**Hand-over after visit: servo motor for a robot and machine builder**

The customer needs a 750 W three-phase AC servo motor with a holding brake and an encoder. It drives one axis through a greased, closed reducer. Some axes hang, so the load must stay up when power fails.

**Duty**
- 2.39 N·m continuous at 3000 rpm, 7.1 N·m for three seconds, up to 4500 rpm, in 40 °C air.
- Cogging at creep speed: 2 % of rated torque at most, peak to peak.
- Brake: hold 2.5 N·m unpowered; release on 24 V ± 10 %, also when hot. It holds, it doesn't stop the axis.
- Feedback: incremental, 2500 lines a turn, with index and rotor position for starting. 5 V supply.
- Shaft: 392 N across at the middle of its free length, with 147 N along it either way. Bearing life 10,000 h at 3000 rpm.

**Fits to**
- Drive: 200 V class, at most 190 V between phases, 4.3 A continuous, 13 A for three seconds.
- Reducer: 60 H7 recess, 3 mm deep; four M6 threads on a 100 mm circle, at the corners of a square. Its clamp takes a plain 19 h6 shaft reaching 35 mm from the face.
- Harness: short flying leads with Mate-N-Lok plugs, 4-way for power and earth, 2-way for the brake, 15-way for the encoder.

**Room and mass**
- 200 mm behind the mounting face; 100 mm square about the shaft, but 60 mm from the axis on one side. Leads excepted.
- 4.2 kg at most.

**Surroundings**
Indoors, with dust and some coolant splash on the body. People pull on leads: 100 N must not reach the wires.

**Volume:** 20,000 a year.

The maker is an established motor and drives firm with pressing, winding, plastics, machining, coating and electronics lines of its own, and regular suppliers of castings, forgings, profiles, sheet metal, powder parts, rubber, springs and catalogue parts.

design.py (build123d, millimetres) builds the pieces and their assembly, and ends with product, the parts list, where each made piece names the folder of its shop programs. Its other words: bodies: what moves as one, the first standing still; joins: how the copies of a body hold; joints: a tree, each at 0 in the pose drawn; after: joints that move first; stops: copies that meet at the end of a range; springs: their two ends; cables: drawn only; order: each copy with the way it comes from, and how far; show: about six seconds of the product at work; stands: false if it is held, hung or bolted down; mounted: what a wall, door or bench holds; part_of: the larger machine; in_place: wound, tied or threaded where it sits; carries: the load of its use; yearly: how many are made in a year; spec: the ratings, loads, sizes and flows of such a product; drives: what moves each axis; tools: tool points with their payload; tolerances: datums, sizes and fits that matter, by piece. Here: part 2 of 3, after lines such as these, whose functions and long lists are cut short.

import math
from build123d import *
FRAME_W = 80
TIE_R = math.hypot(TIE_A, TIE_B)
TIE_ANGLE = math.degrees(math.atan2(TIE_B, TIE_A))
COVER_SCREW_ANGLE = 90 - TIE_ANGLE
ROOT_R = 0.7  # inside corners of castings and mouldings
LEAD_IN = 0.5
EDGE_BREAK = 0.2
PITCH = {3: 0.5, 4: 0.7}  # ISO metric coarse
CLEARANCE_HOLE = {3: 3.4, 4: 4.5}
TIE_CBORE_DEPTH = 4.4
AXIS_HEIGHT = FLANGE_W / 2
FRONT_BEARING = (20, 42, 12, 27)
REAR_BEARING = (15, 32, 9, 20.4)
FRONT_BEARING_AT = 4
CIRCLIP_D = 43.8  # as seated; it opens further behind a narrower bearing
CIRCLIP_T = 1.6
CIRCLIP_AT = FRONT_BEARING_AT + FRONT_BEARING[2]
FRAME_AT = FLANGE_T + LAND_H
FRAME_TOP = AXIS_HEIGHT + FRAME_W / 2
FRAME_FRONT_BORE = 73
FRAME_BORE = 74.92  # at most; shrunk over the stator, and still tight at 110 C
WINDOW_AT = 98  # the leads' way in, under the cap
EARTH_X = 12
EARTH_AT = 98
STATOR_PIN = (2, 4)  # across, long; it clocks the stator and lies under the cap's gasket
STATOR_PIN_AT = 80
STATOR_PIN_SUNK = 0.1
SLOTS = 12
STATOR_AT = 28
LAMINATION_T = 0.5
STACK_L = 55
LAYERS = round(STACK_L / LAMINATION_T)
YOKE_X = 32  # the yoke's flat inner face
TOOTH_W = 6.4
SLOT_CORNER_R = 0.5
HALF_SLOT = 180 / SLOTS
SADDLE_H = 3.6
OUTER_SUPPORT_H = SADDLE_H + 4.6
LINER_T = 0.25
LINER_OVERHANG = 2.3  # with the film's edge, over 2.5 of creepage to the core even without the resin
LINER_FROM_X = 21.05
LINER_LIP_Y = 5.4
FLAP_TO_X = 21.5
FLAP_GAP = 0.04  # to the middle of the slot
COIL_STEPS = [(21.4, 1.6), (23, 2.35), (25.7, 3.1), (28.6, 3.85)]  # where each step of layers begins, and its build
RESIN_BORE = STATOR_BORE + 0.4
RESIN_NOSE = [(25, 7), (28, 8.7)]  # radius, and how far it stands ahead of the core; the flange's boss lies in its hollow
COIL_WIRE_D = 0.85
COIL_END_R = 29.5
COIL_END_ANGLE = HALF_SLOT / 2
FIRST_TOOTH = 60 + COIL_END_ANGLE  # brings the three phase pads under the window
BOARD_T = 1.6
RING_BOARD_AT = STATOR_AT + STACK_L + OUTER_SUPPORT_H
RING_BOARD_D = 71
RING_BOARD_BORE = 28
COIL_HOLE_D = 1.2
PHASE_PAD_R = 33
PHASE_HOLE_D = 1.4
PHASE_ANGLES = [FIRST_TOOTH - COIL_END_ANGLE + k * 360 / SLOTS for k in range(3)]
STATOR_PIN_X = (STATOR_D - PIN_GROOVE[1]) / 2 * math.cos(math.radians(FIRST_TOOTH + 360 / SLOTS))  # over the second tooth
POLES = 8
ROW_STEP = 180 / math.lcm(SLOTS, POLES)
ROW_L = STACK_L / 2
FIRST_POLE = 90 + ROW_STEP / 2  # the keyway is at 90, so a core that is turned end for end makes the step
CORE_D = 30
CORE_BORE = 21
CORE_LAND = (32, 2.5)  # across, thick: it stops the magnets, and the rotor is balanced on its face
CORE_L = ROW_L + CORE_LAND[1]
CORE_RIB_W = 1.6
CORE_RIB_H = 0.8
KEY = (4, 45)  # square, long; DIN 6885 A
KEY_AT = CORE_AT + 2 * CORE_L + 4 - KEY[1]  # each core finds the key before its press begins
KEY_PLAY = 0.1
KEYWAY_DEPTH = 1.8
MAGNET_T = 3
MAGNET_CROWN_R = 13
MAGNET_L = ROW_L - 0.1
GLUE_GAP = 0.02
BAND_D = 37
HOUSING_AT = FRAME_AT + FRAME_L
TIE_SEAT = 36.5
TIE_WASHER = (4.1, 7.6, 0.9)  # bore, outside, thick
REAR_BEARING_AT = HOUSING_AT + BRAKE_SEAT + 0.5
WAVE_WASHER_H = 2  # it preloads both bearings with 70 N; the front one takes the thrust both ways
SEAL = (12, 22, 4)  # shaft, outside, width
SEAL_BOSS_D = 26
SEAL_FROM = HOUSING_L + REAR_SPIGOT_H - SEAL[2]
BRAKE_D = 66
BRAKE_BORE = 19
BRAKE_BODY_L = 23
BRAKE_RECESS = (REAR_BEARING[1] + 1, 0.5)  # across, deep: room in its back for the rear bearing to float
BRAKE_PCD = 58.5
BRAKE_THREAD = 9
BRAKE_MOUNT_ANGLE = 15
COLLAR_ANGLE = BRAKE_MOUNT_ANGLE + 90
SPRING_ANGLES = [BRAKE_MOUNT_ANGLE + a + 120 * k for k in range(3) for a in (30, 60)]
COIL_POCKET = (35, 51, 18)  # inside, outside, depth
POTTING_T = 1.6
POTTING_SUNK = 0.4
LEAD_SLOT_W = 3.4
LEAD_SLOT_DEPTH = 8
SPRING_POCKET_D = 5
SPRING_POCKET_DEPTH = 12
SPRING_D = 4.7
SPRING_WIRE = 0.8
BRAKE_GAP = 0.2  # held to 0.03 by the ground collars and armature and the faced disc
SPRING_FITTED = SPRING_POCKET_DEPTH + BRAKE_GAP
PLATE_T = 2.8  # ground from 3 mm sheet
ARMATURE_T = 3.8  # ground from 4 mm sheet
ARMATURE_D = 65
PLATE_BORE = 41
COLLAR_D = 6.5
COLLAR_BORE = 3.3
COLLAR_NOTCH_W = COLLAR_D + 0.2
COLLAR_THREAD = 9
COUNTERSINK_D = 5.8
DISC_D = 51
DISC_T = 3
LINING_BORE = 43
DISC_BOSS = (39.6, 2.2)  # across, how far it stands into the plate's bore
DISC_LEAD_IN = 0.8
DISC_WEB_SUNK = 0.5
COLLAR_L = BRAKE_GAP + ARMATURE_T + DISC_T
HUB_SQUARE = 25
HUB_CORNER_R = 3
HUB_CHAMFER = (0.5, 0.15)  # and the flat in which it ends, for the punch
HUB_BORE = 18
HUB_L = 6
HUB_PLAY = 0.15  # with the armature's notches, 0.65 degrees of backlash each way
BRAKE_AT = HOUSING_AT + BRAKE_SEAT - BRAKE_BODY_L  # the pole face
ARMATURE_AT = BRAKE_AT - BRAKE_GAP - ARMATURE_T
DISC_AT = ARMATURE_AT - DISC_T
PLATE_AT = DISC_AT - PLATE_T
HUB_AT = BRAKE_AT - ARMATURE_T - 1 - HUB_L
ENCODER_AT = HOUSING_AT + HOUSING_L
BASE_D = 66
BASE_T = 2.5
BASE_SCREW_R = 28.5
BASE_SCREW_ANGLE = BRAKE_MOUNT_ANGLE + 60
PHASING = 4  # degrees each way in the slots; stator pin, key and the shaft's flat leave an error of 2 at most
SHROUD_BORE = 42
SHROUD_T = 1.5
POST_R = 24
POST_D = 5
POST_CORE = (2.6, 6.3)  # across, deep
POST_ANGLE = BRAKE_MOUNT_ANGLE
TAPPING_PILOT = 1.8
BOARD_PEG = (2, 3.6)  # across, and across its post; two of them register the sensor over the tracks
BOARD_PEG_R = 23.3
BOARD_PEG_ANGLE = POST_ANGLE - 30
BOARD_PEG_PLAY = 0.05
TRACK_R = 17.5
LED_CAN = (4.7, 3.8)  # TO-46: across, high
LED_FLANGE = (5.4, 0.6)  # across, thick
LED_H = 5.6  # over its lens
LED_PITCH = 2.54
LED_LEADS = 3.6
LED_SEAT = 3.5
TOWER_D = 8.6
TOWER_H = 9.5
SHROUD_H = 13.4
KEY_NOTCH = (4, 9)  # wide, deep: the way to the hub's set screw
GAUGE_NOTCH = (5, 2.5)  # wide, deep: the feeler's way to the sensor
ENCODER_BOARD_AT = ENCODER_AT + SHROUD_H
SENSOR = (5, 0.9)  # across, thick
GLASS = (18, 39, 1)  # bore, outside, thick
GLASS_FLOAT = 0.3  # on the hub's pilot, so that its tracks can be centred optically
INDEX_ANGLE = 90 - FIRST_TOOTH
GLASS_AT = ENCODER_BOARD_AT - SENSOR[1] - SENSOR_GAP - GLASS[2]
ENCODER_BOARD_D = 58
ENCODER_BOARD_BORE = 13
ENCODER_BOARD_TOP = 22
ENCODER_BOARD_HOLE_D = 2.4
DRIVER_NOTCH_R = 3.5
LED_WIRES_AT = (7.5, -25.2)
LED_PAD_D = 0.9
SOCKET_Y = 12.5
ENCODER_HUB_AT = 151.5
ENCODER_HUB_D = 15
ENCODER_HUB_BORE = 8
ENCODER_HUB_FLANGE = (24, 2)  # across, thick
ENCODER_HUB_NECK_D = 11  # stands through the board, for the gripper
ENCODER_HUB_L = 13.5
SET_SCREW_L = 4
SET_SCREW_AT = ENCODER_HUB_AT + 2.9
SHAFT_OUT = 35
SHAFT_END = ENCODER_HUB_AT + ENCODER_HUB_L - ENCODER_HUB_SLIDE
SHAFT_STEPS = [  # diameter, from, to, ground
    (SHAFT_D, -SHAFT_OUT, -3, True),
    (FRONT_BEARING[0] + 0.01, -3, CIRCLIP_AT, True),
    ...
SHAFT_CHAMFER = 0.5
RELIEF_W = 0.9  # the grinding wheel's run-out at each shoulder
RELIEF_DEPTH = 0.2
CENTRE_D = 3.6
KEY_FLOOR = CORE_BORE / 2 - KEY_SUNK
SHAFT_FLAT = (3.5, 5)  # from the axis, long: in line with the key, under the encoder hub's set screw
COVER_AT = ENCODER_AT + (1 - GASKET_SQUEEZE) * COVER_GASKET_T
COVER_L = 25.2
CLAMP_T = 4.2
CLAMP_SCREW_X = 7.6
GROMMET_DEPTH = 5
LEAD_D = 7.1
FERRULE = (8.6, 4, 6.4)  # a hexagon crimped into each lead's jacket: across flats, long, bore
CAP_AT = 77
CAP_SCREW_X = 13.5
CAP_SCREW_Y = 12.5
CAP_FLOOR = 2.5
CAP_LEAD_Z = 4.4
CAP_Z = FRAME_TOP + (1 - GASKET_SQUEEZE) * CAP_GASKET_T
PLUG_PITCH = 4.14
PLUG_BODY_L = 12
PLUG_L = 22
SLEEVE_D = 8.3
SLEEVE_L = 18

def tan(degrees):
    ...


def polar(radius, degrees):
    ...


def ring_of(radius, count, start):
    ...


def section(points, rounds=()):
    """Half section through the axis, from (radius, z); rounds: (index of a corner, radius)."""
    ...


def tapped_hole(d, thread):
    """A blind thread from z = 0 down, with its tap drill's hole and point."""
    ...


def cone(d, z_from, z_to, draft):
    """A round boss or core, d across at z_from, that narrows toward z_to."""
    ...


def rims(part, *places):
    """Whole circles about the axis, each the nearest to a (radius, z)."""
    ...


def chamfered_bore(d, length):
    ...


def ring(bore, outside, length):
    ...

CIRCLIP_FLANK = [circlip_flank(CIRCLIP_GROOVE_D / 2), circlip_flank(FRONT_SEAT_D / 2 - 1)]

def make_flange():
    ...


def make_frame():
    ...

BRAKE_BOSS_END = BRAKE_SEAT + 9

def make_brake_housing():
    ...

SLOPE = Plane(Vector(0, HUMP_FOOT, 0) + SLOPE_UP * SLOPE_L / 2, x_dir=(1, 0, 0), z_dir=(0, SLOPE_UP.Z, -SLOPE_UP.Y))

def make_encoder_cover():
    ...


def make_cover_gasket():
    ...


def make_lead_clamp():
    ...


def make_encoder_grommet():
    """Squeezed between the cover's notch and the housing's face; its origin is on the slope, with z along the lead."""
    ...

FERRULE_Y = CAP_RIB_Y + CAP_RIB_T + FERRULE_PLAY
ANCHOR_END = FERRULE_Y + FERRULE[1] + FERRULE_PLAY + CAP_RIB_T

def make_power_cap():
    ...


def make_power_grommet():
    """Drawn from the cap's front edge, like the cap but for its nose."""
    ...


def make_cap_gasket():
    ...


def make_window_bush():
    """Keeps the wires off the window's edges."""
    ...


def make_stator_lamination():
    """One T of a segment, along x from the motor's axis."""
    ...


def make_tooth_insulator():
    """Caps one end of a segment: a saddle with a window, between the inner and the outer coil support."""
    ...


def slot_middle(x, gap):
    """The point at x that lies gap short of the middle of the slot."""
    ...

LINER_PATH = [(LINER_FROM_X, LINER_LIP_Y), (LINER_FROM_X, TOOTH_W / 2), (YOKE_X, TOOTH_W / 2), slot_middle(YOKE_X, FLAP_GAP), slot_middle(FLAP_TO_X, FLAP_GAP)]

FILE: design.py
def make_slot_liner():
    """Film between the coil and tip, tooth and yoke; its creased flap is closed over the wound coil and parts it from the next phase."""
    inner = [(LINER_FROM_X + LINER_T, LINER_LIP_Y), (LINER_FROM_X + LINER_T, TOOTH_W / 2 + LINER_T), (YOKE_X - LINER_T, TOOTH_W / 2 + LINER_T),
             slot_middle(YOKE_X - LINER_T, FLAP_GAP + LINER_T), slot_middle(FLAP_TO_X + LINER_T * math.sin(math.radians(HALF_SLOT)), FLAP_GAP + LINER_T)]
    with BuildPart() as liner:
        with BuildSketch() as film:
            Polygon(*LINER_PATH, *inner[::-1], align=None)
            for path, radius in ((inner, SLOT_CORNER_R - LINER_T), (LINER_PATH, SLOT_CORNER_R)):
                fillet([film.vertices().sort_by_distance((*corner, 0))[0] for corner in path[1:-1]], radius)
        extrude(amount=STACK_L / 2 + LINER_OVERHANG, both=True)
    return liner.part


def make_coil():
    """Layers of 12, 11, 10, 7 and 3 turns that follow the slot; both ends rise to the ring board."""
    width, length = TOOTH_W + 2 * LINER_T, STACK_L + 2 * SADDLE_H
    with BuildPart() as coil:
        for x, build in COIL_STEPS:
            with BuildSketch(Plane.YZ.offset(x)):
                RectangleRounded(width + 2 * build, length + 2 * build, 1.3 + build)
                RectangleRounded(width, length, 1.3, mode=Mode.SUBTRACT)
            extrude(amount=YOKE_X - LINER_T - 0.1 - x)
        with BuildSketch(Plane.XY.offset(length / 2 + 1)):
            with Locations(polar(COIL_END_R, -COIL_END_ANGLE), polar(COIL_END_R, COIL_END_ANGLE)):
                Circle(COIL_WIRE_D / 2)
        extrude(amount=OUTER_SUPPORT_H - SADDLE_H + BOARD_T)
    return coil.part


def make_stator_resin():
    """Cast round the end turns, from the frame to a mandrel in the bore; what soaks between the turns and into the slots isn't drawn."""
    bore, half, board = RESIN_BORE / 2, STACK_L / 2, STACK_L / 2 + OUTER_SUPPORT_H
    nose = [(radius, -half - ahead) for radius, ahead in RESIN_NOSE]
    insulator = Pos(0, 0, half) * make_tooth_insulator()
    with BuildPart() as tooth:
        add([make_coil(), insulator, Rot(180, 0, 0) * insulator])
        with BuildSketch(Plane.YZ.offset(LINER_FROM_X - 0.5)):
            Rectangle(TOOTH_W + 4 * LINER_T, STACK_L + 2 * SADDLE_H + 2 * LINER_T)
        extrude(amount=YOKE_X - LINER_FROM_X + 1)
    with BuildPart() as resin:
        revolve(section([(bore, nose[0][1]), *nose, (FRAME_FRONT_BORE / 2, nose[1][1]), (FRAME_FRONT_BORE / 2, -half), (bore, -half)]), Axis.Z)
        revolve(section([(bore, half), (FRAME_BORE / 2, half), (FRAME_BORE / 2, board), (bore, board)]), Axis.Z)
        with BuildSketch():  # the slots' mouths
            with PolarLocations(bore + 1, SLOTS, FIRST_TOOTH + HALF_SLOT):
                Rectangle(2, 1.7)
        extrude(amount=half, both=True)
        with BuildSketch():  # the liners' room
            RegularPolygon(YOKE_X, SLOTS, major_radius=False, rotation=FIRST_TOOTH + HALF_SLOT)
            RegularPolygon(LINER_FROM_X, SLOTS, major_radius=False, rotation=FIRST_TOOTH + HALF_SLOT, mode=Mode.SUBTRACT)
        extrude(amount=half + LINER_OVERHANG, both=True, mode=Mode.SUBTRACT)
        with PolarLocations(0, SLOTS, FIRST_TOOTH):
            add(tooth.part, mode=Mode.SUBTRACT)
    return resin.part


def make_stator_pin():
    with BuildPart() as pin:
        Cylinder(STATOR_PIN[0] / 2, STATOR_PIN[1], align=(Align.CENTER, Align.CENTER, Align.MIN))
        chamfer(pin.edges().filter_by(GeomType.CIRCLE), EDGE_BREAK)
    return pin.part


def make_ring_board():
    with BuildPart() as board:
        with BuildSketch():
            Circle(RING_BOARD_D / 2)
            Circle(RING_BOARD_BORE / 2, mode=Mode.SUBTRACT)
            with PolarLocations(COIL_END_R, 2 * SLOTS, FIRST_TOOTH - COIL_END_ANGLE):
                Circle(COIL_HOLE_D / 2, mode=Mode.SUBTRACT)
            with Locations(*[polar(PHASE_PAD_R, a) for a in PHASE_ANGLES]):
                Circle(PHASE_HOLE_D / 2, mode=Mode.SUBTRACT)
        extrude(amount=BOARD_T)
    return board.part


# ---------------------------------------------------------------- rotor

def shaft_outline(stock=0):
    """(radius, z) from the output end to the encoder's; stock is what the grinder takes off.
    A ground seat has a lead-in; a turned step is a shoulder, and its edge is only broken."""
    radii = [0, *(d / 2 + stock * ground for d, _, _, ground in SHAFT_STEPS), 0]
    points = []
    for (_, start, end, ground), before, r, after in zip(SHAFT_STEPS, radii, radii[1:], radii[2:]):
        edge = SHAFT_CHAMFER + stock if ground else EDGE_BREAK
        points += [(max(r - edge, before), start), (r, start + edge)] if r > before else [(r, start)]
        points += [(r, end - edge), (max(r - edge, after), end)] if r > after else [(r, end)]
    return list(dict.fromkeys(points))


# Diameter and front edge of each relief groove
SHAFT_RELIEFS = [(d - 2 * RELIEF_DEPTH, end - RELIEF_W if start < CIRCLIP_AT else start) for d, start, end, ground in SHAFT_STEPS if ground]


def make_key():
    """It stands on y = 0 and runs along z."""
    with BuildPart() as key:
        with BuildSketch(Plane.ZX):
            with Locations((KEY[1] / 2, 0)):
                SlotOverall(KEY[1], KEY[0])
        extrude(amount=KEY[0])
    return key.part


def make_shaft():
    with BuildPart() as shaft:
        revolve(section([(0, -SHAFT_OUT + CENTRE_D / 2 / tan(30)), (CENTRE_D / 2, -SHAFT_OUT), *shaft_outline(),
                         (CENTRE_D / 2, SHAFT_END), (0, SHAFT_END - CENTRE_D / 2 / tan(30))]), Axis.Z)
        for d, z in SHAFT_RELIEFS:
            with Locations((0, 0, z)):
                add(ring(d, d + 2, RELIEF_W), mode=Mode.SUBTRACT)
        with Locations((0, KEY_FLOOR, KEY_AT)):
            add(make_key(), mode=Mode.SUBTRACT)
        with Locations((0, SHAFT_FLAT[0], SET_SCREW_AT)):
            Box(ENCODER_HUB_BORE, 1, SHAFT_FLAT[1], align=(Align.CENTER, Align.MIN, Align.CENTER), mode=Mode.SUBTRACT)
    return shaft.part


def core_keyway():
    with BuildSketch() as keyway:
        RectangleRounded(KEY[0] + KEY_PLAY, CORE_BORE / 2 + KEYWAY_DEPTH, 0.3, align=(Align.CENTER, Align.MIN))
    return keyway.sketch


def make_rotor_core():
    """The iron sleeve of one row of magnets, with ribs that space them, from the rotor's middle outward."""
    with BuildPart() as core:
        with BuildSketch():
            Circle(CORE_D / 2)
            with PolarLocations(CORE_D / 2, POLES, FIRST_POLE + 180 / POLES):
                RectangleRounded(2 * CORE_RIB_H, CORE_RIB_W, 0.3)
        extrude(amount=ROW_L)
        with BuildSketch(Plane.XY.offset(ROW_L)):
            Circle(CORE_LAND[0] / 2)
        extrude(amount=CORE_LAND[1])
        add(chamfered_bore(CORE_BORE, CORE_L), mode=Mode.SUBTRACT)
        extrude(core_keyway(), amount=CORE_L, mode=Mode.SUBTRACT)
    return core.part


def magnet_section():
    half = 180 / POLES
    with BuildSketch() as arc:
        with Locations((CORE_D / 2 + MAGNET_T - MAGNET_CROWN_R, 0)):
            Circle(MAGNET_CROWN_R)
        Circle(CORE_D / 2 + GLUE_GAP, mode=Mode.SUBTRACT)
        with Locations(((CORE_RIB_W / 2 + 0.05) / math.sin(math.radians(half)), 0)):
            Polygon((0, 0), polar(CORE_D, -half), polar(CORE_D, half), align=None, mode=Mode.INTERSECT)
    return arc.sketch


def make_magnet():
    with BuildPart() as magnet:
        extrude(magnet_section(), amount=MAGNET_L)
    return magnet.part


def make_magnet_band():
    """With the epoxy that fills the valleys between the crowns."""
    with BuildPart() as band:
        for turn, length in ((FIRST_POLE, ROW_L), (FIRST_POLE - ROW_STEP, -ROW_L)):
            with BuildSketch():
                Circle(BAND_D / 2)
                Circle(CORE_LAND[0] / 2, mode=Mode.SUBTRACT)
                with PolarLocations(0, POLES, turn):
                    add(magnet_section(), mode=Mode.SUBTRACT)
            extrude(amount=length)
    return band.part


def make_inner_ring(size):
    bore, _, width, ring_d = size
    return ring(bore, ring_d, width)


def make_outer_ring(size):
    """With its balls and both seals."""
    _, outside, width, ring_d = size
    with BuildPart() as outer:
        add(ring(ring_d + 0.6, outside, width))
        chamfer(outer.edges().filter_by(GeomType.CIRCLE).filter_by(lambda e: e.radius > outside / 2 - 1), 0.3)
    return outer.part


def make_retaining_ring():
    """Its flat face is z = 0, and bears on the bearing."""
    bevel = [(radius, z - CIRCLIP_AT) for radius, z in CIRCLIP_FLANK]
    with BuildPart() as circlip:
        with BuildSketch():
            Circle(CIRCLIP_D / 2)
            with Locations((0, 0.9)):
                Circle(CIRCLIP_D / 2 - 3.2, mode=Mode.SUBTRACT)
            with PolarLocations(CIRCLIP_D / 2 - 3.4, 2, 70, 80):
                Circle(2.6)
                Circle(1.25, mode=Mode.SUBTRACT)
            Polygon((0, 0), polar(CIRCLIP_D, 78), polar(CIRCLIP_D, 102), align=None, mode=Mode.SUBTRACT)
        extrude(amount=CIRCLIP_T)
        revolve(section([*bevel, (bevel[0][0], bevel[1][1])]), Axis.Z, mode=Mode.SUBTRACT)
    return circlip.part


def make_wave_washer():
    """Three waves; drawn a little higher than its room."""
    thick, over = 0.35, 0.1
    wave = lambda k: (WAVE_WASHER_H - thick) / 2 + ((WAVE_WASHER_H - thick) / 2 + over) * math.cos(3 * k * math.pi / 18)
    waves = [Edge.make_spline([Vector(*polar(d / 2, 10 * k), wave(k)) for k in range(36)], periodic=True) for d in (24.6, REAR_BEARING[1] - 0.6)]
    with BuildPart() as washer:
        add(Solid.extrude(Face.make_surface_from_curves(*waves), (0, 0, thick)))
    return washer.part


def make_dust_seal():
    shaft, outside, width = SEAL[0] / 2, SEAL[1] / 2 + 0.05, SEAL[2]
    with BuildPart() as seal:
        revolve(section([(outside, 0), (outside, width), (shaft + 1, width), (shaft + 0.6, width - 1.5), (shaft - 0.1, 1), (shaft + 0.5, 0.4),
                         (shaft + 1.3, 1), (shaft + 1.8, width - 1.2), (outside - 1.3, width - 1.2), (outside - 1.3, 0)]), Axis.Z)
    return seal.part


# ---------------------------------------------------------------- brake

def brake_body_blank():
    """As it is pressed from iron powder; the pole face is z = 0."""
    with BuildPart() as body:
        add(ring(BRAKE_BORE, BRAKE_D, BRAKE_BODY_L))
        add(ring(*COIL_POCKET), mode=Mode.SUBTRACT)
        add(cone(BRAKE_RECESS[0], BRAKE_BODY_L, BRAKE_BODY_L - BRAKE_RECESS[1], 10), mode=Mode.SUBTRACT)
    return body.part


def make_brake_body():
    with BuildPart() as body:
        add(brake_body_blank())
        with BuildSketch():
            with Locations(*[polar(BRAKE_PCD / 2, a) for a in SPRING_ANGLES]):
                Circle(SPRING_POCKET_D / 2)
        extrude(amount=SPRING_POCKET_DEPTH, mode=Mode.SUBTRACT)
        with Locations(*[Location((x, y, 0), (180, 0, 0)) for x, y in ring_of(BRAKE_PCD / 2, 3, COLLAR_ANGLE)]):
            add(tapped_hole(3, COLLAR_THREAD), mode=Mode.SUBTRACT)
        with Locations((0, 0, BRAKE_BODY_L)):
            with PolarLocations(BRAKE_PCD / 2, 3, BRAKE_MOUNT_ANGLE):
                add(tapped_hole(4, BRAKE_THREAD), mode=Mode.SUBTRACT)
        with Locations((0, COIL_POCKET[1] / 2 - 1, 0)):
            Box(LEAD_SLOT_W, BRAKE_D / 4, LEAD_SLOT_DEPTH, align=(Align.CENTER, Align.MIN, Align.MIN), mode=Mode.SUBTRACT)
    return body.part


def make_brake_coil():
    return ring(COIL_POCKET[0] + 0.2, COIL_POCKET[1] - 0.2, COIL_POCKET[2] - POTTING_T - POTTING_SUNK)


def make_potting():
    return ring(COIL_POCKET[0], COIL_POCKET[1], POTTING_T)


def make_brake_spring():
    """A coil spring, drawn as the tube that it fills."""
    return ring(SPRING_D - 2 * SPRING_WIRE, SPRING_D, SPRING_FITTED)


def make_armature():
    with BuildPart() as armature:
        with BuildSketch():
            Circle(ARMATURE_D / 2)
            Circle(BRAKE_BORE / 2, mode=Mode.SUBTRACT)
            with PolarLocations(BRAKE_PCD / 2 + COLLAR_NOTCH_W, 3, COLLAR_ANGLE):
                SlotCenterToCenter(2 * COLLAR_NOTCH_W, COLLAR_NOTCH_W, mode=Mode.SUBTRACT)
        extrude(amount=ARMATURE_T)
    return armature.part


def make_brake_plate():
    with BuildPart() as plate:
        add(ring(PLATE_BORE, BRAKE_D, PLATE_T))
        with Locations(*[Location((x, y, 0), (180, 0, 0)) for x, y in ring_of(BRAKE_PCD / 2, 3, COLLAR_ANGLE)]):
            CounterSinkHole(CLEARANCE_HOLE[3] / 2, COUNTERSINK_D / 2, PLATE_T, 90)
    return plate.part


def make_brake_collar():
    return ring(COLLAR_BORE, COLLAR_D, COLLAR_L)


def make_friction_disc():
    boss, boss_h, lining, web = DISC_BOSS[0] / 2, DISC_BOSS[1], LINING_BORE / 2, DISC_T - DISC_WEB_SUNK
    with BuildPart() as disc:
        revolve(section([(0, -boss_h), (boss, -boss_h), (boss, DISC_WEB_SUNK), (lining, DISC_WEB_SUNK), (lining, 0), (DISC_D / 2, 0), (DISC_D / 2, DISC_T),
                         (lining, DISC_T), (lining, web), (0, web)]), Axis.Z)
        with BuildSketch():
            RectangleRounded(HUB_SQUARE + HUB_PLAY, HUB_SQUARE + HUB_PLAY, HUB_CORNER_R)
        extrude(amount=DISC_T, both=True, mode=Mode.SUBTRACT)
        chamfer(disc.faces().sort_by(Axis.Z)[0].inner_wires()[0].edges(), DISC_LEAD_IN)
    return disc.part


def make_brake_hub():
    edge, flat = HUB_CHAMFER
    with BuildPart() as hub:
        with BuildSketch():
            RectangleRounded(HUB_SQUARE - 2 * flat, HUB_SQUARE - 2 * flat, HUB_CORNER_R - flat)
        extrude(amount=HUB_L)
        chamfer(hub.edges().filter_by(Plane.XY), edge)
        with BuildSketch(Plane.XY.offset(edge)):
            RectangleRounded(HUB_SQUARE, HUB_SQUARE, HUB_CORNER_R)
        extrude(amount=HUB_L - 2 * edge)
        add(chamfered_bore(HUB_BORE, HUB_L), mode=Mode.SUBTRACT)
    return hub.part


# ---------------------------------------------------------------- encoder

LED_WIRES = [(LED_WIRES_AT[0] + side * LED_PITCH / 2, LED_WIRES_AT[1]) for side in (-1, 1)]


def make_encoder_base():
    rise = SHROUD_H - BASE_T
    with BuildPart() as base:
        with BuildSketch():
            Circle(BASE_D / 2)
            Circle(SEAL_BOSS_D / 2, mode=Mode.SUBTRACT)
            for k in range(3):
                with BuildLine(mode=Mode.PRIVATE) as slot:
                    CenterArc((0, 0), BASE_SCREW_R, BASE_SCREW_ANGLE + 120 * k - PHASING, 2 * PHASING)
                SlotArc(slot.edge(), CLEARANCE_HOLE[3], mode=Mode.SUBTRACT)
            with Locations(LED_WIRES_AT):
                SlotCenterToCenter(LED_PITCH, 3.2, mode=Mode.SUBTRACT)
        extrude(amount=BASE_T)
        lean, inner = rise * tan(1), SHROUD_BORE / 2
        revolve(section([(inner - lean, BASE_T), (inner + SHROUD_T, BASE_T), (inner + SHROUD_T - lean, SHROUD_H), (inner, SHROUD_H)]), Axis.Z)
        fillet(rims(base, (inner - lean, BASE_T), (inner + SHROUD_T, BASE_T)), ROOT_R)
        for side, (width, depth) in ((1, KEY_NOTCH), (-1, GAUGE_NOTCH)):
            with BuildSketch(Plane.XY.offset(SHROUD_H - depth)):
                with Locations((0, side * inner)):
                    Rectangle(width, 4 * SHROUD_T)
            extrude(amount=depth, taper=-1, mode=Mode.SUBTRACT)
        with PolarLocations(BOARD_PEG_R, 2, BOARD_PEG_ANGLE):
            add(cone(BOARD_PEG[1] + 2 * lean, BASE_T, SHROUD_H, 1))
            add(cone(BOARD_PEG[0], SHROUD_H, SHROUD_H + BOARD_T, 0))
            add(cone(BOARD_PEG[0], SHROUD_H + BOARD_T, SHROUD_H + BOARD_T + LEAD_IN, 30))
        with PolarLocations(POST_R, 3, POST_ANGLE):
            add(cone(POST_D + 2 * lean, BASE_T, SHROUD_H, 1))
            add(cone(TAPPING_PILOT + 0.06, SHROUD_H, POST_CORE[1], 0.6), mode=Mode.SUBTRACT)
            add(cone(POST_CORE[0], 0, POST_CORE[1], 1), mode=Mode.SUBTRACT)
        with Locations((0, -TRACK_R, 0)):  # the LED's tower, which aims it square to the disc
            add(cone(TOWER_D, BASE_T, TOWER_H, 1))
            add(cone(LED_FLANGE[0] + 0.4, 0, LED_SEAT, 1), mode=Mode.SUBTRACT)
            add(cone(LED_CAN[0] + 0.15, LED_SEAT, TOWER_H, 0.6), mode=Mode.SUBTRACT)
    return base.part


def encoder_hub_outline():
    """(radius, z) from the front face outward and back."""
    glass, (flange_d, flange_t) = GLASS_AT - ENCODER_HUB_AT, ENCODER_HUB_FLANGE
    pilot, pilot_end, neck = (GLASS[0] - GLASS_FLOAT) / 2, glass + GLASS[2], ENCODER_HUB_NECK_D / 2
    return [(ENCODER_HUB_D / 2, 0), (ENCODER_HUB_D / 2, glass - flange_t), (flange_d / 2, glass - flange_t), (flange_d / 2, glass), (pilot, glass),
            (pilot, pilot_end - 0.3), (pilot - 0.3, pilot_end), (neck, pilot_end), (neck, ENCODER_HUB_L - 0.3), (neck - 0.3, ENCODER_HUB_L)]


def make_encoder_hub():
    bore = ENCODER_HUB_BORE / 2
    with BuildPart() as hub:
        revolve(section([*encoder_hub_outline(), (bore, ENCODER_HUB_L), (bore, 0.3), (bore + 0.3, 0)]), Axis.Z)
        with Locations(Location((0, ENCODER_HUB_D / 2, SET_SCREW_AT - ENCODER_HUB_AT), (-90, 0, 0))):
            Hole(3 / 2, ENCODER_HUB_D / 2)
    return hub.part


def make_code_disc():
    """Its chrome faces the sensor, and its index lies on +y."""
    return ring(*GLASS)


def make_sensor():
    with BuildPart() as sensor:
        Box(SENSOR[0], SENSOR[0], SENSOR[1], align=(Align.CENTER, Align.CENTER, Align.MAX))
    return sensor.part


def make_led():
    can, (flange_d, flange_t) = LED_CAN[0] / 2, LED_FLANGE
    with BuildPart() as led:
        with BuildSketch(Plane.XZ):
            with BuildLine():
                Polyline((0, LED_H), (0, 0), (flange_d / 2, 0), (flange_d / 2, flange_t), (can, flange_t), (can, LED_CAN[1]), (can - 0.3, LED_CAN[1]))
                TangentArc((0, LED_H), (can - 0.3, LED_CAN[1]), tangent=(1, 0))
            make_face()
        revolve(axis=Axis.Z)
        with GridLocations(LED_PITCH, 0, 2, 1):
            Cylinder(0.45 / 2, LED_LEADS, align=(Align.CENTER, Align.CENTER, Align.MAX))
    return led.part


def encoder_board_outline():
    with BuildSketch() as outline:
        Circle(ENCODER_BOARD_D / 2)
        with Locations((0, ENCODER_BOARD_TOP)):
            Rectangle(ENCODER_BOARD_D, ENCODER_BOARD_D, align=(Align.CENTER, Align.MIN), mode=Mode.SUBTRACT)
        with PolarLocations(BASE_SCREW_R, 3, BASE_SCREW_ANGLE):
            Circle(DRIVER_NOTCH_R, mode=Mode.SUBTRACT)
        Circle(ENCODER_BOARD_BORE / 2, mode=Mode.SUBTRACT)
    return outline.sketch


def make_encoder_board():
    with BuildPart() as board:
        extrude(encoder_board_outline(), amount=BOARD_T)
        with Locations((0, 0, BOARD_T)):
            with PolarLocations(POST_R, 3, POST_ANGLE):
                Hole(ENCODER_BOARD_HOLE_D / 2, BOARD_T)
            with PolarLocations(BOARD_PEG_R, 2, BOARD_PEG_ANGLE):
                Hole((BOARD_PEG[0] + BOARD_PEG_PLAY) / 2, BOARD_T)
            with Locations(*LED_WIRES):
                Hole(LED_PAD_D / 2, BOARD_T)
    return board.part


def make_board_socket():
    """JST GH, 12 ways at 1.25, side entry; its mouth looks along +y."""
    with BuildPart() as socket:
        Box(18.25, 4.05, 4.25, align=(Align.CENTER, Align.CENTER, Align.MIN))
        with Locations((0, -1, 0.5)):
            Box(16.35, 4, 3.2, align=(Align.CENTER, Align.MIN, Align.MIN), mode=Mode.SUBTRACT)
        with Locations((0, 0.3, 4)):
            Box(5, 1.6, 1, mode=Mode.SUBTRACT)  # the latch's window
    return socket.part

def make_board_plug():
    with BuildPart() as plug:
        with Locations((0, -1, 0.55)):
            Box(16.25, 5.7, 3.1, align=(Align.CENTER, Align.MIN, Align.MIN))
        with Locations(Location((0, 4.7, 2.1), (-90, 0, 0))):
            with GridLocations(1.25, 0, 12, 1):
                Box(1, 1.4, 4, mode=Mode.SUBTRACT)
        with BuildSketch(Plane.YZ):
            Polygon((-0.3, 3.65), (1.05, 3.65), (1.05, 4.15), align=None)
        extrude(amount=2.2, both=True)
    return plug.part


# ---------------------------------------------------------------- screws, lug, plugs

def make_socket_screw(d, length):
    head_d, key = 1.75 * d, 0.75 * d
    with BuildPart() as screw:
        revolve(section([(0, -length), (0.38 * d, -length), (d / 2, 0.12 * d - length), (d / 2, 0), (head_d / 2, 0), (head_d / 2, 0.9 * d), (head_d / 2 - 0.1 * d, d), (0, d)]), Axis.Z)
        with BuildSketch(Plane.XY.offset(d)):
            RegularPolygon(key / 2, 6, major_radius=False)
        extrude(amount=-0.55 * d, mode=Mode.SUBTRACT)
    return screw.part


def make_set_screw():
    with BuildPart() as screw:
        revolve(section([(0, -SET_SCREW_L), (1.15, -SET_SCREW_L), (1.5, 0.36 - SET_SCREW_L), (1.5, 0), (0, 0)]), Axis.Z)
        with BuildSketch():
            RegularPolygon(1.5 / 2, 6, major_radius=False)
        extrude(amount=-1.56, mode=Mode.SUBTRACT)
    return screw.part


def cross_recess(across, top):
    with BuildPart() as recess:
        add(cone(across, top, top - 0.55 * across, 30))
        with BuildSketch(Plane.XY.offset(top)):
            Rectangle(2 * across, 0.25 * across)
            Rectangle(0.25 * across, 2 * across)
        extrude(amount=-across, mode=Mode.INTERSECT)
    return recess.part


def make_pan_screw(d, length):
    """M3 machine screw, or 2.2 tapping screw."""
    head_d, head_h, tip_r, tip_l = {3: (5.6, 2.4, 1.15, 0.36), 2.2: (4.2, 1.83, 0.2, 1.76)}[d]
    with BuildPart() as screw:
        revolve(section([(0, -length), (tip_r, -length), (d / 2, tip_l - length), (d / 2, 0), (head_d / 2, 0), (head_d / 2, head_h), (0, head_h)], [(5, 0.55 * head_h)]), Axis.Z)
        add(cross_recess(d, head_h), mode=Mode.SUBTRACT)
    return screw.part


PLATE_SCREW_L = 16


def make_plate_screw():
    with BuildPart() as screw:
        revolve(section([(0, -PLATE_SCREW_L), (1.15, -PLATE_SCREW_L), (1.5, 0.36 - PLATE_SCREW_L), (1.5, -1.4), (2.75, -0.15), (2.75, 0), (0, 0)]), Axis.Z)
        add(cross_recess(3, 0), mode=Mode.SUBTRACT)
    return screw.part


def make_washer():
    return ring(3.2, 7, 0.5)


def make_spring_washer():
    """As tightened."""
    with BuildPart() as washer:
        add(ring(*TIE_WASHER))
        Box(TIE_WASHER[1], 0.6, 3 * TIE_WASHER[2], align=(Align.MIN, Align.CENTER, Align.CENTER), mode=Mode.SUBTRACT)
    return washer.part


LOCK_WASHER_T = 0.8  # as tightened


def make_lock_washer():
    """Drawn without its teeth."""
    return ring(3.2, 6, LOCK_WASHER_T)


SPLICE_L = 6.5


def make_splice():
    """Closed end; both wires enter at z = 0, and are twisted together in it."""
    with BuildPart() as splice:
        revolve(section([(1.35, 0), (1.75, 0), (1.75, SPLICE_L), (0, SPLICE_L), (0, SPLICE_L - 1), (1.35, SPLICE_L - 1)], [(2, 1)]), Axis.Z)
    return splice.part


def make_ferrule():
    """As crimped; its flats look along x."""
    with BuildPart() as ferrule:
        with BuildSketch():
            RegularPolygon(FERRULE[0] / 2, 6, major_radius=False, rotation=30)
            Circle(FERRULE[2] / 2, mode=Mode.SUBTRACT)
        extrude(amount=FERRULE[1])
    return ferrule.part


LUG_T = 0.7
LUG_L = 5.8
LUG_BARREL = (3.2, 4)  # across, long


def make_earth_lug():
    """Flag ring terminal; its barrel lies along x."""
    with BuildPart() as lug:
        with BuildSketch():
            Circle(2.75)
            Rectangle(LUG_BARREL[1] - 0.4, LUG_L, align=(Align.CENTER, Align.MIN))
            Circle(1.6, mode=Mode.SUBTRACT)
        extrude(amount=LUG_T)
        with Locations(Location((0, LUG_L, LUG_BARREL[0] / 2 + 0.05), (0, 90, 0))):
            Cylinder(LUG_BARREL[0] / 2, LUG_BARREL[1])
            Cylinder(0.95, LUG_BARREL[1], mode=Mode.SUBTRACT)
    return lug.part


def make_plug(columns, rows):
    """Wires enter at z = 0; the latch is on the +y side."""
    width, height = columns * PLUG_PITCH + 1.5, rows * PLUG_PITCH + 1.5
    with BuildPart() as plug:
        Box(width, height, PLUG_BODY_L, align=(Align.CENTER, Align.CENTER, Align.MIN))
        with BuildSketch():
            with GridLocations(PLUG_PITCH, PLUG_PITCH, columns, rows):
                RectangleRounded(3.7, 3.7, 0.6)
        extrude(amount=PLUG_L)
        with BuildSketch():
            with GridLocations(PLUG_PITCH, PLUG_PITCH, columns, rows):
                Rectangle(3.4, 3.4)
        extrude(amount=8, mode=Mode.SUBTRACT)
        with Locations((0, 0, PLUG_L)):
            with GridLocations(PLUG_PITCH, PLUG_PITCH, columns, rows):
                Hole(1.3, 8)
        with BuildSketch(Plane.YZ):
            with Locations((height / 2, 0)):
                Polygon((0, 8), (2, 8), (3.2, 2), (4.4, 2), (3.4, 9), (3.2, 16), (2.2, 17.5), (1, 16), (1, 15), (2, 15), (2, 10), (0, 10), align=None)
        extrude(amount=2.2, both=True)
    return plug.part


def make_sleeve():
    return ring(LEAD_D, SLEEVE_D, SLEEVE_L)


# ---------------------------------------------------------------- places

MOTOR = Location(Plane((0, 0, AXIS_HEIGHT), x_dir=(-1, 0, 0), z_dir=(0, 1, 0)))
FLIP = Rot(180, 0, 0)
TEETH = [FIRST_TOOTH + k * 360 / SLOTS for k in range(SLOTS)]
STACK_MIDDLE = STATOR_AT + STACK_L / 2


def at(station, x=0, y=0, turn=0):
    return MOTOR * Pos(x, y, station) * Rot(0, 0, turn)


def around(station, radius, count, start):
    return [at(station, x, y) for x, y in ring_of(radius, count, start)]


def aimed(origin, along, side):
    along = Vector(along).normalized()
    return Location(Plane(origin, x_dir=Vector(side) - along * Vector(side).dot(along), z_dir=along))


CAP = Pos(0, CAP_AT, CAP_Z)
LEAD_Z = CAP_Z + CAP_LEAD_Z
JACKET_END = CAP_AT + ANCHOR_END
SPLICES = [aimed((8.5, WINDOW_AT + y, CAP_Z + 2), (1, 0, 0), (0, 1, 0)) for y in (0.4, 5)]
CLAMP = at(COVER_AT) * Location(SLOPE)
FERRULES = [aimed((0, CAP_AT + FERRULE_Y, LEAD_Z), (0, 1, 0), (1, 0, 0)), CLAMP * Pos(0, 0, -GROMMET_DEPTH - FERRULE[1])]
LUG = Pos(-EARTH_X, EARTH_AT, FRAME_TOP)
ROWS = [at(STACK_MIDDLE) * Rot(0, 180, 0), at(STACK_MIDDLE)]
MAGNETS = [row * Rot(0, 0, FIRST_POLE + k * 360 / POLES) * Pos(0, 0, ROW_L - MAGNET_L) for row in ROWS for k in range(POLES)]
SOCKET = at(ENCODER_BOARD_AT + BOARD_T, 0, SOCKET_Y)
POWER_SLEEVE = aimed((96, 168, 190), (16, -2, 3.6), (0, 1, 0))
POWER_PLUG = aimed((156, 162, 198), (0.95, 0, 0.3), (0.1, -0.9, -0.4))
BRAKE_PLUG = aimed((153, 175, 202), (0.92, 0.3, 0.24), (0, -1, 0))
ENCODER_SLEEVE = aimed((107, 71, 75), (-7, -13, -16), (1, 0, 0))
ENCODER_PLUG = aimed((96, 52, 32), (-0.04, 0.2, -0.96), (0.88, 0.46, 0.1))

if __name__ == "__main__":
    lamination, insulator, liner, coil = make_stator_lamination(), make_tooth_insulator(), make_slot_liner(), make_coil()
    core, magnet, spring, collar = make_rotor_core(), make_magnet(), make_brake_spring(), make_brake_collar()
    flange_screw, housing_screw, brake_screw = make_socket_screw(4, 12), make_socket_screw(4, 45), make_socket_screw(4, 16)
    cover_screw, pan_screw, plate_screw = make_pan_screw(3, 30), make_pan_screw(3, 8), make_plate_screw()
    clamp_screw, board_screw, washer = make_pan_screw(2.2, 9.5), make_pan_screw(2.2, 6.5), make_washer()
    sleeve, splice, ferrule, spring_washer = make_sleeve(), make_splice(), make_ferrule(), make_spring_washer()
    assembly = Compound(children=[
        at(0) * make_flange(),  # Flange-1
        at(FRAME_AT) * make_frame(),  # Frame-1
        at(HOUSING_AT) * make_brake_housing(),  # Brake housing-1
        at(COVER_AT) * make_encoder_cover(),  # Encoder cover-1
        at(ENCODER_AT) * make_cover_gasket(),  # Cover gasket-1
        CLAMP * make_encoder_grommet(),  # Encoder grommet-1
        CLAMP * make_lead_clamp(),  # Lead clamp-1
        CAP * make_power_cap(),  # Power cap-1
        CAP * make_power_grommet(),  # Power grommet-1
        Pos(0, CAP_AT, FRAME_TOP) * make_cap_gasket(),  # Cap gasket-1
        Pos(0, WINDOW_AT, FRAME_TOP) * make_window_bush(),  # Window bush-1
        *[at(STATOR_AT + k * LAMINATION_T, turn=a) * lamination for a in TEETH for k in range(LAYERS)],  # Stator lamination
        *[at(STACK_MIDDLE, turn=a) * end * Pos(0, 0, STACK_L / 2) * insulator for a in TEETH for end in (FLIP, Pos())],  # Tooth insulator
        *[at(STACK_MIDDLE, turn=a) * side * liner for a in TEETH for side in (FLIP, Pos())],  # Slot liner
        *[at(STACK_MIDDLE, turn=a) * coil for a in TEETH],  # Stator coil
        at(RING_BOARD_AT) * make_ring_board(),  # Ring board-1
        at(STACK_MIDDLE) * make_stator_resin(),  # Stator resin-1
        at(STATOR_PIN_AT, STATOR_PIN_X, FRAME_W / 2 - STATOR_PIN_SUNK) * Rot(90, 0, 0) * make_stator_pin(),  # Stator pin-1
        at(0) * make_shaft(),  # Shaft-1
        at(KEY_AT, 0, KEY_FLOOR) * make_key(),  # Rotor key-1
        *[row * core for row in ROWS],  # Rotor core
        *[place * magnet for place in MAGNETS],  # Magnet
        at(STACK_MIDDLE) * make_magnet_band(),  # Magnet band-1
        at(FRONT_BEARING_AT) * make_inner_ring(FRONT_BEARING),  # Front bearing inner ring-1
        at(FRONT_BEARING_AT) * make_outer_ring(FRONT_BEARING),  # Front bearing outer ring-1
        at(CIRCLIP_AT) * make_retaining_ring(),  # Retaining ring-1
        at(REAR_BEARING_AT) * make_inner_ring(REAR_BEARING),  # Rear bearing inner ring-1
        at(REAR_BEARING_AT) * make_outer_ring(REAR_BEARING),  # Rear bearing outer ring-1
        at(REAR_BEARING_AT + REAR_BEARING[2]) * make_wave_washer(),  # Wave washer-1
        at(HOUSING_AT + SEAL_FROM) * make_dust_seal(),  # Dust seal-1
        at(BRAKE_AT) * make_brake_body(),  # Brake body-1
        at(BRAKE_AT + POTTING_SUNK + POTTING_T) * make_brake_coil(),  # Brake coil-1
        at(BRAKE_AT + POTTING_SUNK) * make_potting(),  # Potting-1
        *[at(BRAKE_AT - BRAKE_GAP, *polar(BRAKE_PCD / 2, a)) * spring for a in SPRING_ANGLES],  # Brake spring
        at(ARMATURE_AT) * make_armature(),  # Armature-1
        *[place * collar for place in around(DISC_AT, BRAKE_PCD / 2, 3, COLLAR_ANGLE)],  # Brake collar
        at(DISC_AT) * make_friction_disc(),  # Friction disc-1
        at(PLATE_AT) * make_brake_plate(),  # Brake plate-1
        at(HUB_AT) * make_brake_hub(),  # Brake hub-1
        *[place * FLIP * plate_screw for place in around(PLATE_AT, BRAKE_PCD / 2, 3, COLLAR_ANGLE)],  # Plate screw
        *[place * brake_screw for place in around(HOUSING_AT + BRAKE_BOSS_END, BRAKE_PCD / 2, 3, BRAKE_MOUNT_ANGLE)],  # Brake screw
        at(ENCODER_AT) * make_encoder_base(),  # Encoder base-1
        at(ENCODER_AT + LED_SEAT - LED_FLANGE[1], 0, -TRACK_R) * make_led(),  # Encoder LED-1
        at(ENCODER_HUB_AT) * make_encoder_hub(),  # Encoder hub-1
        at(GLASS_AT, turn=INDEX_ANGLE) * make_code_disc(),  # Code disc-1
        at(SET_SCREW_AT, 0, SHAFT_FLAT[0] + SET_SCREW_L) * Rot(-90, 0, 0) * make_set_screw(),  # Hub screw-1
        at(ENCODER_BOARD_AT) * make_encoder_board(),  # Encoder board-1
        at(ENCODER_BOARD_AT, 0, -TRACK_R) * make_sensor(),  # Encoder sensor-1
        SOCKET * make_board_socket(),  # Board socket-1
        SOCKET * make_board_plug(),  # Board plug-1
        *[place * washer for place in around(ENCODER_AT + BASE_T, BASE_SCREW_R, 3, BASE_SCREW_ANGLE)],  # Base washer
        *[place * pan_screw for place in around(ENCODER_AT + BASE_T + 0.5, BASE_SCREW_R, 3, BASE_SCREW_ANGLE)],  # Base screw
        *[place * board_screw for place in around(ENCODER_BOARD_AT + BOARD_T, POST_R, 3, POST_ANGLE)],  # Board screw
        *[place * FLIP * flange_screw for place in around(TIE_CBORE_DEPTH, TIE_R, 4, TIE_ANGLE)],  # Flange screw
        *[place * spring_washer for place in around(HOUSING_AT + TIE_SEAT, TIE_R, 4, TIE_ANGLE)],  # Housing washer
        *[place * housing_screw for place in around(HOUSING_AT + TIE_SEAT + TIE_WASHER[2], TIE_R, 4, TIE_ANGLE)],  # Housing screw
        *[place * cover_screw for place in around(COVER_AT + COVER_L, TIE_R, 4, COVER_SCREW_ANGLE)],  # Cover screw
        *[CLAMP * Pos(x, 0, CLAMP_T) * clamp_screw for x in (-CLAMP_SCREW_X, CLAMP_SCREW_X)],  # Clamp screw
        *[CAP * Pos(x, CAP_SCREW_Y, CAP_FLOOR) * pan_screw for x in (-CAP_SCREW_X, CAP_SCREW_X)],  # Cap screw
        LUG * make_earth_lug(),  # Earth lug-1
        LUG * Pos(0, 0, LUG_T) * make_lock_washer(),  # Earth washer-1
        LUG * Pos(0, 0, LUG_T + LOCK_WASHER_T) * make_pan_screw(3, 6),  # Earth screw-1
        *[place * splice for place in SPLICES],  # Brake splice
        *[place * ferrule for place in FERRULES],  # Lead ferrule
        POWER_PLUG * make_plug(2, 2),  # Power plug-1
        BRAKE_PLUG * make_plug(2, 1),  # Brake plug-1
        ENCODER_PLUG * make_plug(5, 3),  # Encoder plug-1
        *[place * sleeve for place in (POWER_SLEEVE, ENCODER_SLEEVE)],  # Lead sleeve
    ])


# ---------------------------------------------------------------- leads

def spot(place, *point):
    return (place * Pos(*point)).position


def way(place, *direction):
    return spot(place, *direction) - place.position


def cable(d, finish, *stations):
    """Stations are points, or (point, direction); a plain point takes its direction from its neighbours."""
    aims = [Vector(s[1]) if len(s) == 2 else None for s in stations]
    points = [Vector(s[0] if len(s) == 2 else s) for s in stations]
    for k, aim in enumerate(aims):
        if aim is None:
            aims[k] = (points[k] - points[k - 1]).normalized() + (points[k + 1] - points[k]).normalized()
    return {"d": d, "finish": finish, "through": [["motor", list(p), list(a.normalized())] for p, a in zip(points, aims)]}


def on(place, *point):
    """A station on a place's z axis, or beside it."""
    return spot(place, *point), way(place, 0, 0, 1)


def cavity(plug, columns, rows, k):
    return on(plug, (k % columns - (columns - 1) / 2) * PLUG_PITCH, (k // columns - (rows - 1) / 2) * PLUG_PITCH, 8)


def mouth(plug, columns, rows, k):
    point, direction = cavity(plug, columns, rows, k)
    return point - direction * 7, direction


FORWARD, REARWARD, DOWN, LEFT = (0, -1, 0), (0, 1, 0), (0, 0, -1), (-1, 0, 0)
POWER_TAIL = POWER_SLEEVE * Pos(0, 0, SLEEVE_L + 12)
ENCODER_TAIL = aimed((95, 52, 47), (-0.2, -0.1, -1), (0.88, 0.46, 0.1))
power_lead = cable(LEAD_D, "black plastic", ((0, JACKET_END, LEAD_Z), FORWARD), ((0, CAP_AT, LEAD_Z), FORWARD), ((-2, 66.5, 98), (0, 0, 1)), (0, 74, 120), (12, 100, 142),
                   (35, 144, 159), (61, 168, 176), on(POWER_SLEEVE, 0, 0, 0), on(POWER_TAIL, 0, 0, 0))
encoder_lead = cable(LEAD_D, "black plastic", on(FERRULES[1], 0, 0, -0.5), on(CLAMP, 0, 0, CLAMP_T), (-9, 134, 105), (-13, 107, 103), (2, 92, 101), (33, 91, 93), (71, 118, 82),
                     (103, 109, 84), on(ENCODER_SLEEVE, 0, 0, 0), on(ENCODER_SLEEVE, 0, 0, SLEEVE_L), on(ENCODER_TAIL, 0, 0, 0))

# From the jacket's end to the plugs: colour, place in the jacket, cavity
POWER_CORES = [("red", (0, 1.9), 3), ("white", (-1.8, 0.6), 2), ("black", (1.8, 0.6), 1), ("#3cb43c", (0, -0.3), 0)]
power_tails = [cable(1.8, f"{colour} plastic", on(POWER_TAIL, *core, 0), mouth(POWER_PLUG, 2, 2, k), cavity(POWER_PLUG, 2, 2, k)) for colour, core, k in POWER_CORES]
brake_tails = [cable(1.3, "#e6d264 plastic", on(POWER_TAIL, x, -2, 0), mouth(BRAKE_PLUG, 2, 1, k), cavity(BRAKE_PLUG, 2, 1, k)) for k, x in enumerate((-0.9, 0.9))]
# A, /A, B, /B, Z, /Z, RX, /RX, 5 V, 0 V, and the shield, which is earthed at the drive only: colour and cavity of the 15-way plug
ENCODER_CORES = [("#c8321e", 14), ("#e68c78", 13), ("#64b450", 12), ("#1e3c96", 11), ("#d2be32", 10), ("#e6781e", 9), ("#50a0dc", 4), ("#64285a", 3), ("white", 2), ("black", 1), ("#464646", 0)]
FINE_D = 0.9
encoder_tails = [cable(FINE_D, f"{colour} plastic", on(ENCODER_TAIL, (k % 5 - 2) * 1.1, (k // 5 - 1) * 1.3, 0), mouth(ENCODER_PLUG, 5, 3, k), cavity(ENCODER_PLUG, 5, 3, k))
                 for colour, k in ENCODER_CORES]

# Under the cap and the cover
phase_wires = []
for colour, angle, side in zip(("red", "white", "black"), PHASE_ANGLES, (-1, 0, 1)):
    pad = spot(at(RING_BOARD_AT + BOARD_T), *polar(PHASE_PAD_R, angle), 0)
    sweep = [((9 * side, WINDOW_AT - 0.3, AXIS_HEIGHT + 31), (side, 0, -0.6))] if side else []
    phase_wires.append(cable(1.8, f"{colour} plastic", ((1.9 * side, JACKET_END, LEAD_Z - 0.8), REARWARD),
                             ((3.2 * side, WINDOW_AT - 0.8, AXIS_HEIGHT + 39), (0.2 * side, 0, -1)), *sweep, (pad, FORWARD)))
# The earth core lies in a loop, so that it is the last to go taut
earth_wire = cable(1.8, "#3cb43c plastic", ((-1, JACKET_END, LEAD_Z + 1.4), REARWARD), ((1.5, WINDOW_AT, LEAD_Z + 2), REARWARD), ((-4, EARTH_AT + LUG_L, LEAD_Z - 1.8), (-1, 0, -0.5)),
                   *[(spot(LUG, side * LUG_BARREL[1] / 2, LUG_L, LUG_BARREL[0] / 2 + 0.05), LEFT) for side in (1, -1)])
brake_cores = [cable(1.3, "#e6d264 plastic", ((x, JACKET_END, LEAD_Z + z), REARWARD), on(joint, 0, 0.65, 0), on(joint, 0, 0, SPLICE_L - 1))
               for (x, z), joint in zip(((2.2, 1), (0.9, 1.9)), SPLICES)]
BRAKE_WIRE_Z = AXIS_HEIGHT + BRAKE_D / 2 + 1
brake_wires = [cable(1.3, "#e6d264 plastic", (spot(joint, 0, 0, SPLICE_L - 1), LEFT), (spot(joint, 0, -0.65, 0), LEFT), ((x + 1.5, WINDOW_AT + 1.8, AXIS_HEIGHT + 38.5), (-0.3, 0, -1)),
                     ((x, HOUSING_AT - 2, BRAKE_WIRE_Z), REARWARD), ((x, BRAKE_AT + 1.5, BRAKE_WIRE_Z), REARWARD), ((x, BRAKE_AT + 6.5, BRAKE_WIRE_Z - 5), DOWN),
                     ((x, BRAKE_AT + 6.5, AXIS_HEIGHT + COIL_POCKET[1] / 2), DOWN)) for x, joint in zip((0.75, -0.75), SPLICES)]
encoder_wires = [cable(FINE_D, f"{colour} plastic", (spot(FERRULES[1], (k - 5) * 0.5, k % 2 - 0.5, -0.5), way(CLAMP, 0, 0, -1)),
                       (spot(SOCKET, (k - 5.5) * 1.25, 8, 2.1), DOWN), (spot(SOCKET, (k - 5.5) * 1.25, 2.7, 2.1), DOWN)) for k, (colour, _) in enumerate(ENCODER_CORES)]
LED_TIP = ENCODER_AT + LED_SEAT - LED_FLANGE[1] - LED_LEADS
led_wires = [cable(0.8, f"{colour} plastic", (spot(at(LED_TIP), x - LED_WIRES_AT[0], -TRACK_R, 0), (-1, 0, -1)), (spot(at(LED_TIP), x - 2, y + 2, -0.4), (-1, 0, -1)),
                   (spot(at(LED_TIP + 3), x, y, 0), REARWARD), (spot(at(ENCODER_BOARD_AT + 1), x, y, 0), REARWARD)) for colour, (x, y) in zip(("red", "black"), LED_WIRES)]


# ---------------------------------------------------------------- product

def copies(name, count, first=1):
    return [f"{name}-{k}" for k in range(first, first + count)]


def made(material, finish, **more):
    return {"material": material, "finish": finish, **more}


def bought(name, finish, material, grams, **more):
    return {"bought": name, "finish": finish, "material": material, "grams": grams, **more}


def put(names, source=None, travel=None):
    return {"put": [names] if isinstance(names, str) else names, **({"from": list(source), "travel": travel} if source else {})}


def stack(k):
    return copies("Stator lamination", LAYERS, k * LAYERS + 1)


def segment_steps(k):
    """Stack one segment, cap it, line it and wind it."""
    return [put(stack(k)[0]), *[put(name, REARWARD, 5) for name in stack(k)[1:]],
            put(f"Tooth insulator-{2 * k + 1}", FORWARD, 10), put(f"Tooth insulator-{2 * k + 2}", REARWARD, 10),
            put(f"Slot liner-{2 * k + 1}", way(at(0, turn=TEETH[k]), 0, -1, 0), 15), put(f"Slot liner-{2 * k + 2}", way(at(0, turn=TEETH[k]), 0, 1, 0), 15),
            {"put": [f"Stator coil-{k + 1}"], "in_place": "wound"}]


CASE_PLASTIC = "#4a4a46 plastic"
AMBER = "#b9782d plastic"
CREAM = "#e8dfa8 plastic"
UP = (0, 0, 1)
pieces = {
    "Flange": made("aluminium A380", "aluminium"),
    "Frame": made("aluminium 6063-T6", "anodised aluminium"),
    "Brake housing": made("aluminium A380", "cast aluminium"),
    "Encoder cover": made("PBT-GF30", CASE_PLASTIC),
    "Cover gasket": made("rubber NBR", "#c8be78 plastic"),
    "Encoder grommet": made("rubber NBR", AMBER),
    "Lead clamp": made("PBT-GF30", CASE_PLASTIC),
    "Power cap": made("PBT-GF30 V0", CASE_PLASTIC),
    "Power grommet": made("rubber NBR", "black rubber"),
    "Cap gasket": made("rubber NBR", AMBER),
    "Window bush": made("rubber NBR", "black rubber"),
    "Stator lamination": made("electrical steel M400-50A", "steel"),
    "Tooth insulator": made("PBT-GF30 V0", "white plastic"),
    "Slot liner": made("PET", "white plastic"),  # a class F laminate of polyester film and fleece (DMD)
    "Ring board": made("FR4", "green plastic"),
    "Shaft": made("steel C45", "steel"),
    "Rotor core": made("sintered steel", "steel"),
    "Brake body": made("sintered steel", "steel"),
    "Brake spring": made("spring steel", "steel"),
    "Armature": made("steel DC01", "zinc steel"),
    "Brake collar": made("sintered steel", "steel"),
    "Friction disc": made("bakelite", "#5a4632 plastic"),  # a phenolic holding-brake lining, static friction 0.35 at least up to 150 C
    "Brake plate": made("steel DC01", "zinc steel"),
    "Brake hub": made("sintered steel", "steel"),
    "Encoder base": made("PPS-GF40", "black plastic"),
    "Encoder hub": made("aluminium 6061-T6", "aluminium"),
    "Encoder board": made("FR4", "green plastic"),
}
for name, piece in pieces.items():
    piece["folder"] = name.lower().replace(" ", "_")
pieces |= {
    "Stator coil": bought("enamelled copper wire 0.8 mm, class F, 6.3 m: 43 turns, 0.22 ohm", "copper", "copper", 28),
    "Stator resin": bought("heat-conducting epoxy potting resin, class F", "black plastic", "epoxy", 70),
    "Stator pin": {"bought": "ISO2338 2x4"},
    "Rotor key": bought("parallel key DIN 6885 A 4 x 4 x 45", "steel", "steel", 5.5),
    "Magnet": bought("NdFeB arc magnet N45SH, R15 inside, crown R13, 3 x 12 x 27.4, nickel plated", "nickel", "neodymium", 6.6),
    "Magnet band": bought("aramid tape soaked in epoxy, 0.5 mm", "#d2b450 plastic", "aramid", 7),
    "Front bearing inner ring": {"bought": "BEARING 6004"},
    "Front bearing outer ring": {"bought": "BEARING 6004"},
    "Rear bearing inner ring": {"bought": "BEARING 6002"},
    "Rear bearing outer ring": {"bought": "BEARING 6002"},
    "Retaining ring": bought("bevelled internal circlip for a 42 mm bore, 1.6 thick, 15 degree bevel, takes up 0.19", "blackened steel", "spring steel", 4.9, flexible=True),
    "Wave washer": bought("wave spring washer for a 32 mm bearing, three waves of 0.35, 4 mm free, 70 N at 2 mm", "steel", "spring steel", 0.8, flexible=True),
    "Dust seal": bought("shaft seal 12 x 22 x 4, NBR, springless", "black rubber", "rubber NBR", 1.5),
    "Brake coil": bought("self-bonding enamelled copper wire 0.25 mm, taped, 214 m: 1585 turns, 24 V 0.32 A 7.7 W", "copper", "copper", 94),
    "Potting": bought("epoxy potting resin", "black plastic", "epoxy", 2.5),
    "Encoder LED": bought("iC-TL46 blue encoder LED in a TO-46 can with collimating lens, parallel beam, to 100 C", "nickel", "steel", 0.3),
    "Encoder sensor": bought("iC-PT3925H phased-array encoder chip with ABZ, UVW and LED control, optoQFN32, to 120 C", "black plastic", "glass", 0.1),
    "Code disc": bought("encoder disc for iC-PT3925H, chrome on glass, 39 x 18 x 1, 2500 lines, index and 8-pole commutation, U rising at the index", "chrome", "glass", 2.4),
    "Board socket": bought("JST SM12B-GHS-TB socket, 12 ways, 1 A", "white plastic", "PA6", 0.3),
    "Board plug": bought("JST GHR-12V-S plug, 12 ways, 1 A", "white plastic", "PA6", 0.3),
    "Plate screw": bought("countersunk cross-head screw ISO 7046 M3 x 16", "zinc steel", "steel", 0.9,
                          threads=[{"male": True, "d": 3, "pitch": PITCH[3], "from": [0, 0, -1.4], "to": [0, 0, -PLATE_SCREW_L]}]),
    "Brake screw": {"bought": "ISO4762 M4x16", "finish": "blackened steel"},
    "Hub screw": {"bought": "ISO4026 M3x4", "finish": "blackened steel"},
    "Base washer": {"bought": "ISO7089 M3"},
    "Base screw": {"bought": "ISO7045 M3x8"},
    "Board screw": {"bought": "TAPPING 2.2x6.5"},
    "Flange screw": {"bought": "ISO4762 M4x12", "finish": "blackened steel"},
    "Housing screw": {"bought": "ISO4762 M4x45", "finish": "blackened steel"},
    "Housing washer": bought("spring lock washer DIN 127 B 4, captive on its screw", "blackened steel", "spring steel", 0.2),
    "Cover screw": {"bought": "ISO7045 M3x30", "finish": "blackened steel"},
    "Clamp screw": {"bought": "TAPPING 2.2x9.5", "finish": "blackened steel"},
    "Cap screw": {"bought": "ISO7045 M3x8", "finish": "blackened steel"},
    "Earth screw": {"bought": "ISO7045 M3x6"},
    "Earth washer": bought("serrated lock washer DIN 6798 A 3.2", "zinc steel", "spring steel", 0.1),
    "Brake splice": bought("insulated closed-end crimp splice for 0.3 mm2 wire, 3 A", "red plastic", "PA6", 0.1),
    "Earth lug": bought("earth flag ring terminal M3, 0.75 mm2", "tin", "brass", 0.4),
    "Lead ferrule": bought("strain-relief crimp ferrule for 7 mm cable, hexagon 8.6 x 4, holds 150 N", "tin", "brass", 1),
    "Power plug": bought("AMP 172167-1 plug, 4 ways, 600 V 9 A", CREAM, "PA6", 2),
    "Brake plug": bought("AMP 172165-1 plug, 2 ways, 600 V 9 A", CREAM, "PA6", 1),
    "Encoder plug": bought("AMP 172171-1 plug, 15 ways", CREAM, "PA6", 6),
    "Lead sleeve": bought("heat-shrink cable sleeve 9.5 x 18", "black plastic", "polyolefin", 0.3),
}

product = {
    "name": "AC servo motor, 750 W, with brake and encoder",
    "yearly": 20000,
    "pieces": pieces,
    "bodies": {
        "motor": ["Flange-1"],
        # The friction disc turns with the hub, and also floats along it by the brake's gap
        "rotor": ["Shaft-1", "Rotor key-1", *copies("Rotor core", 2), *copies("Magnet", 2 * POLES), "Magnet band-1", "Front bearing inner ring-1", "Rear bearing inner ring-1",
                  "Brake hub-1", "Friction disc-1", "Encoder hub-1", "Code disc-1", "Hub screw-1"],
        "armature": ["Armature-1"],
    },
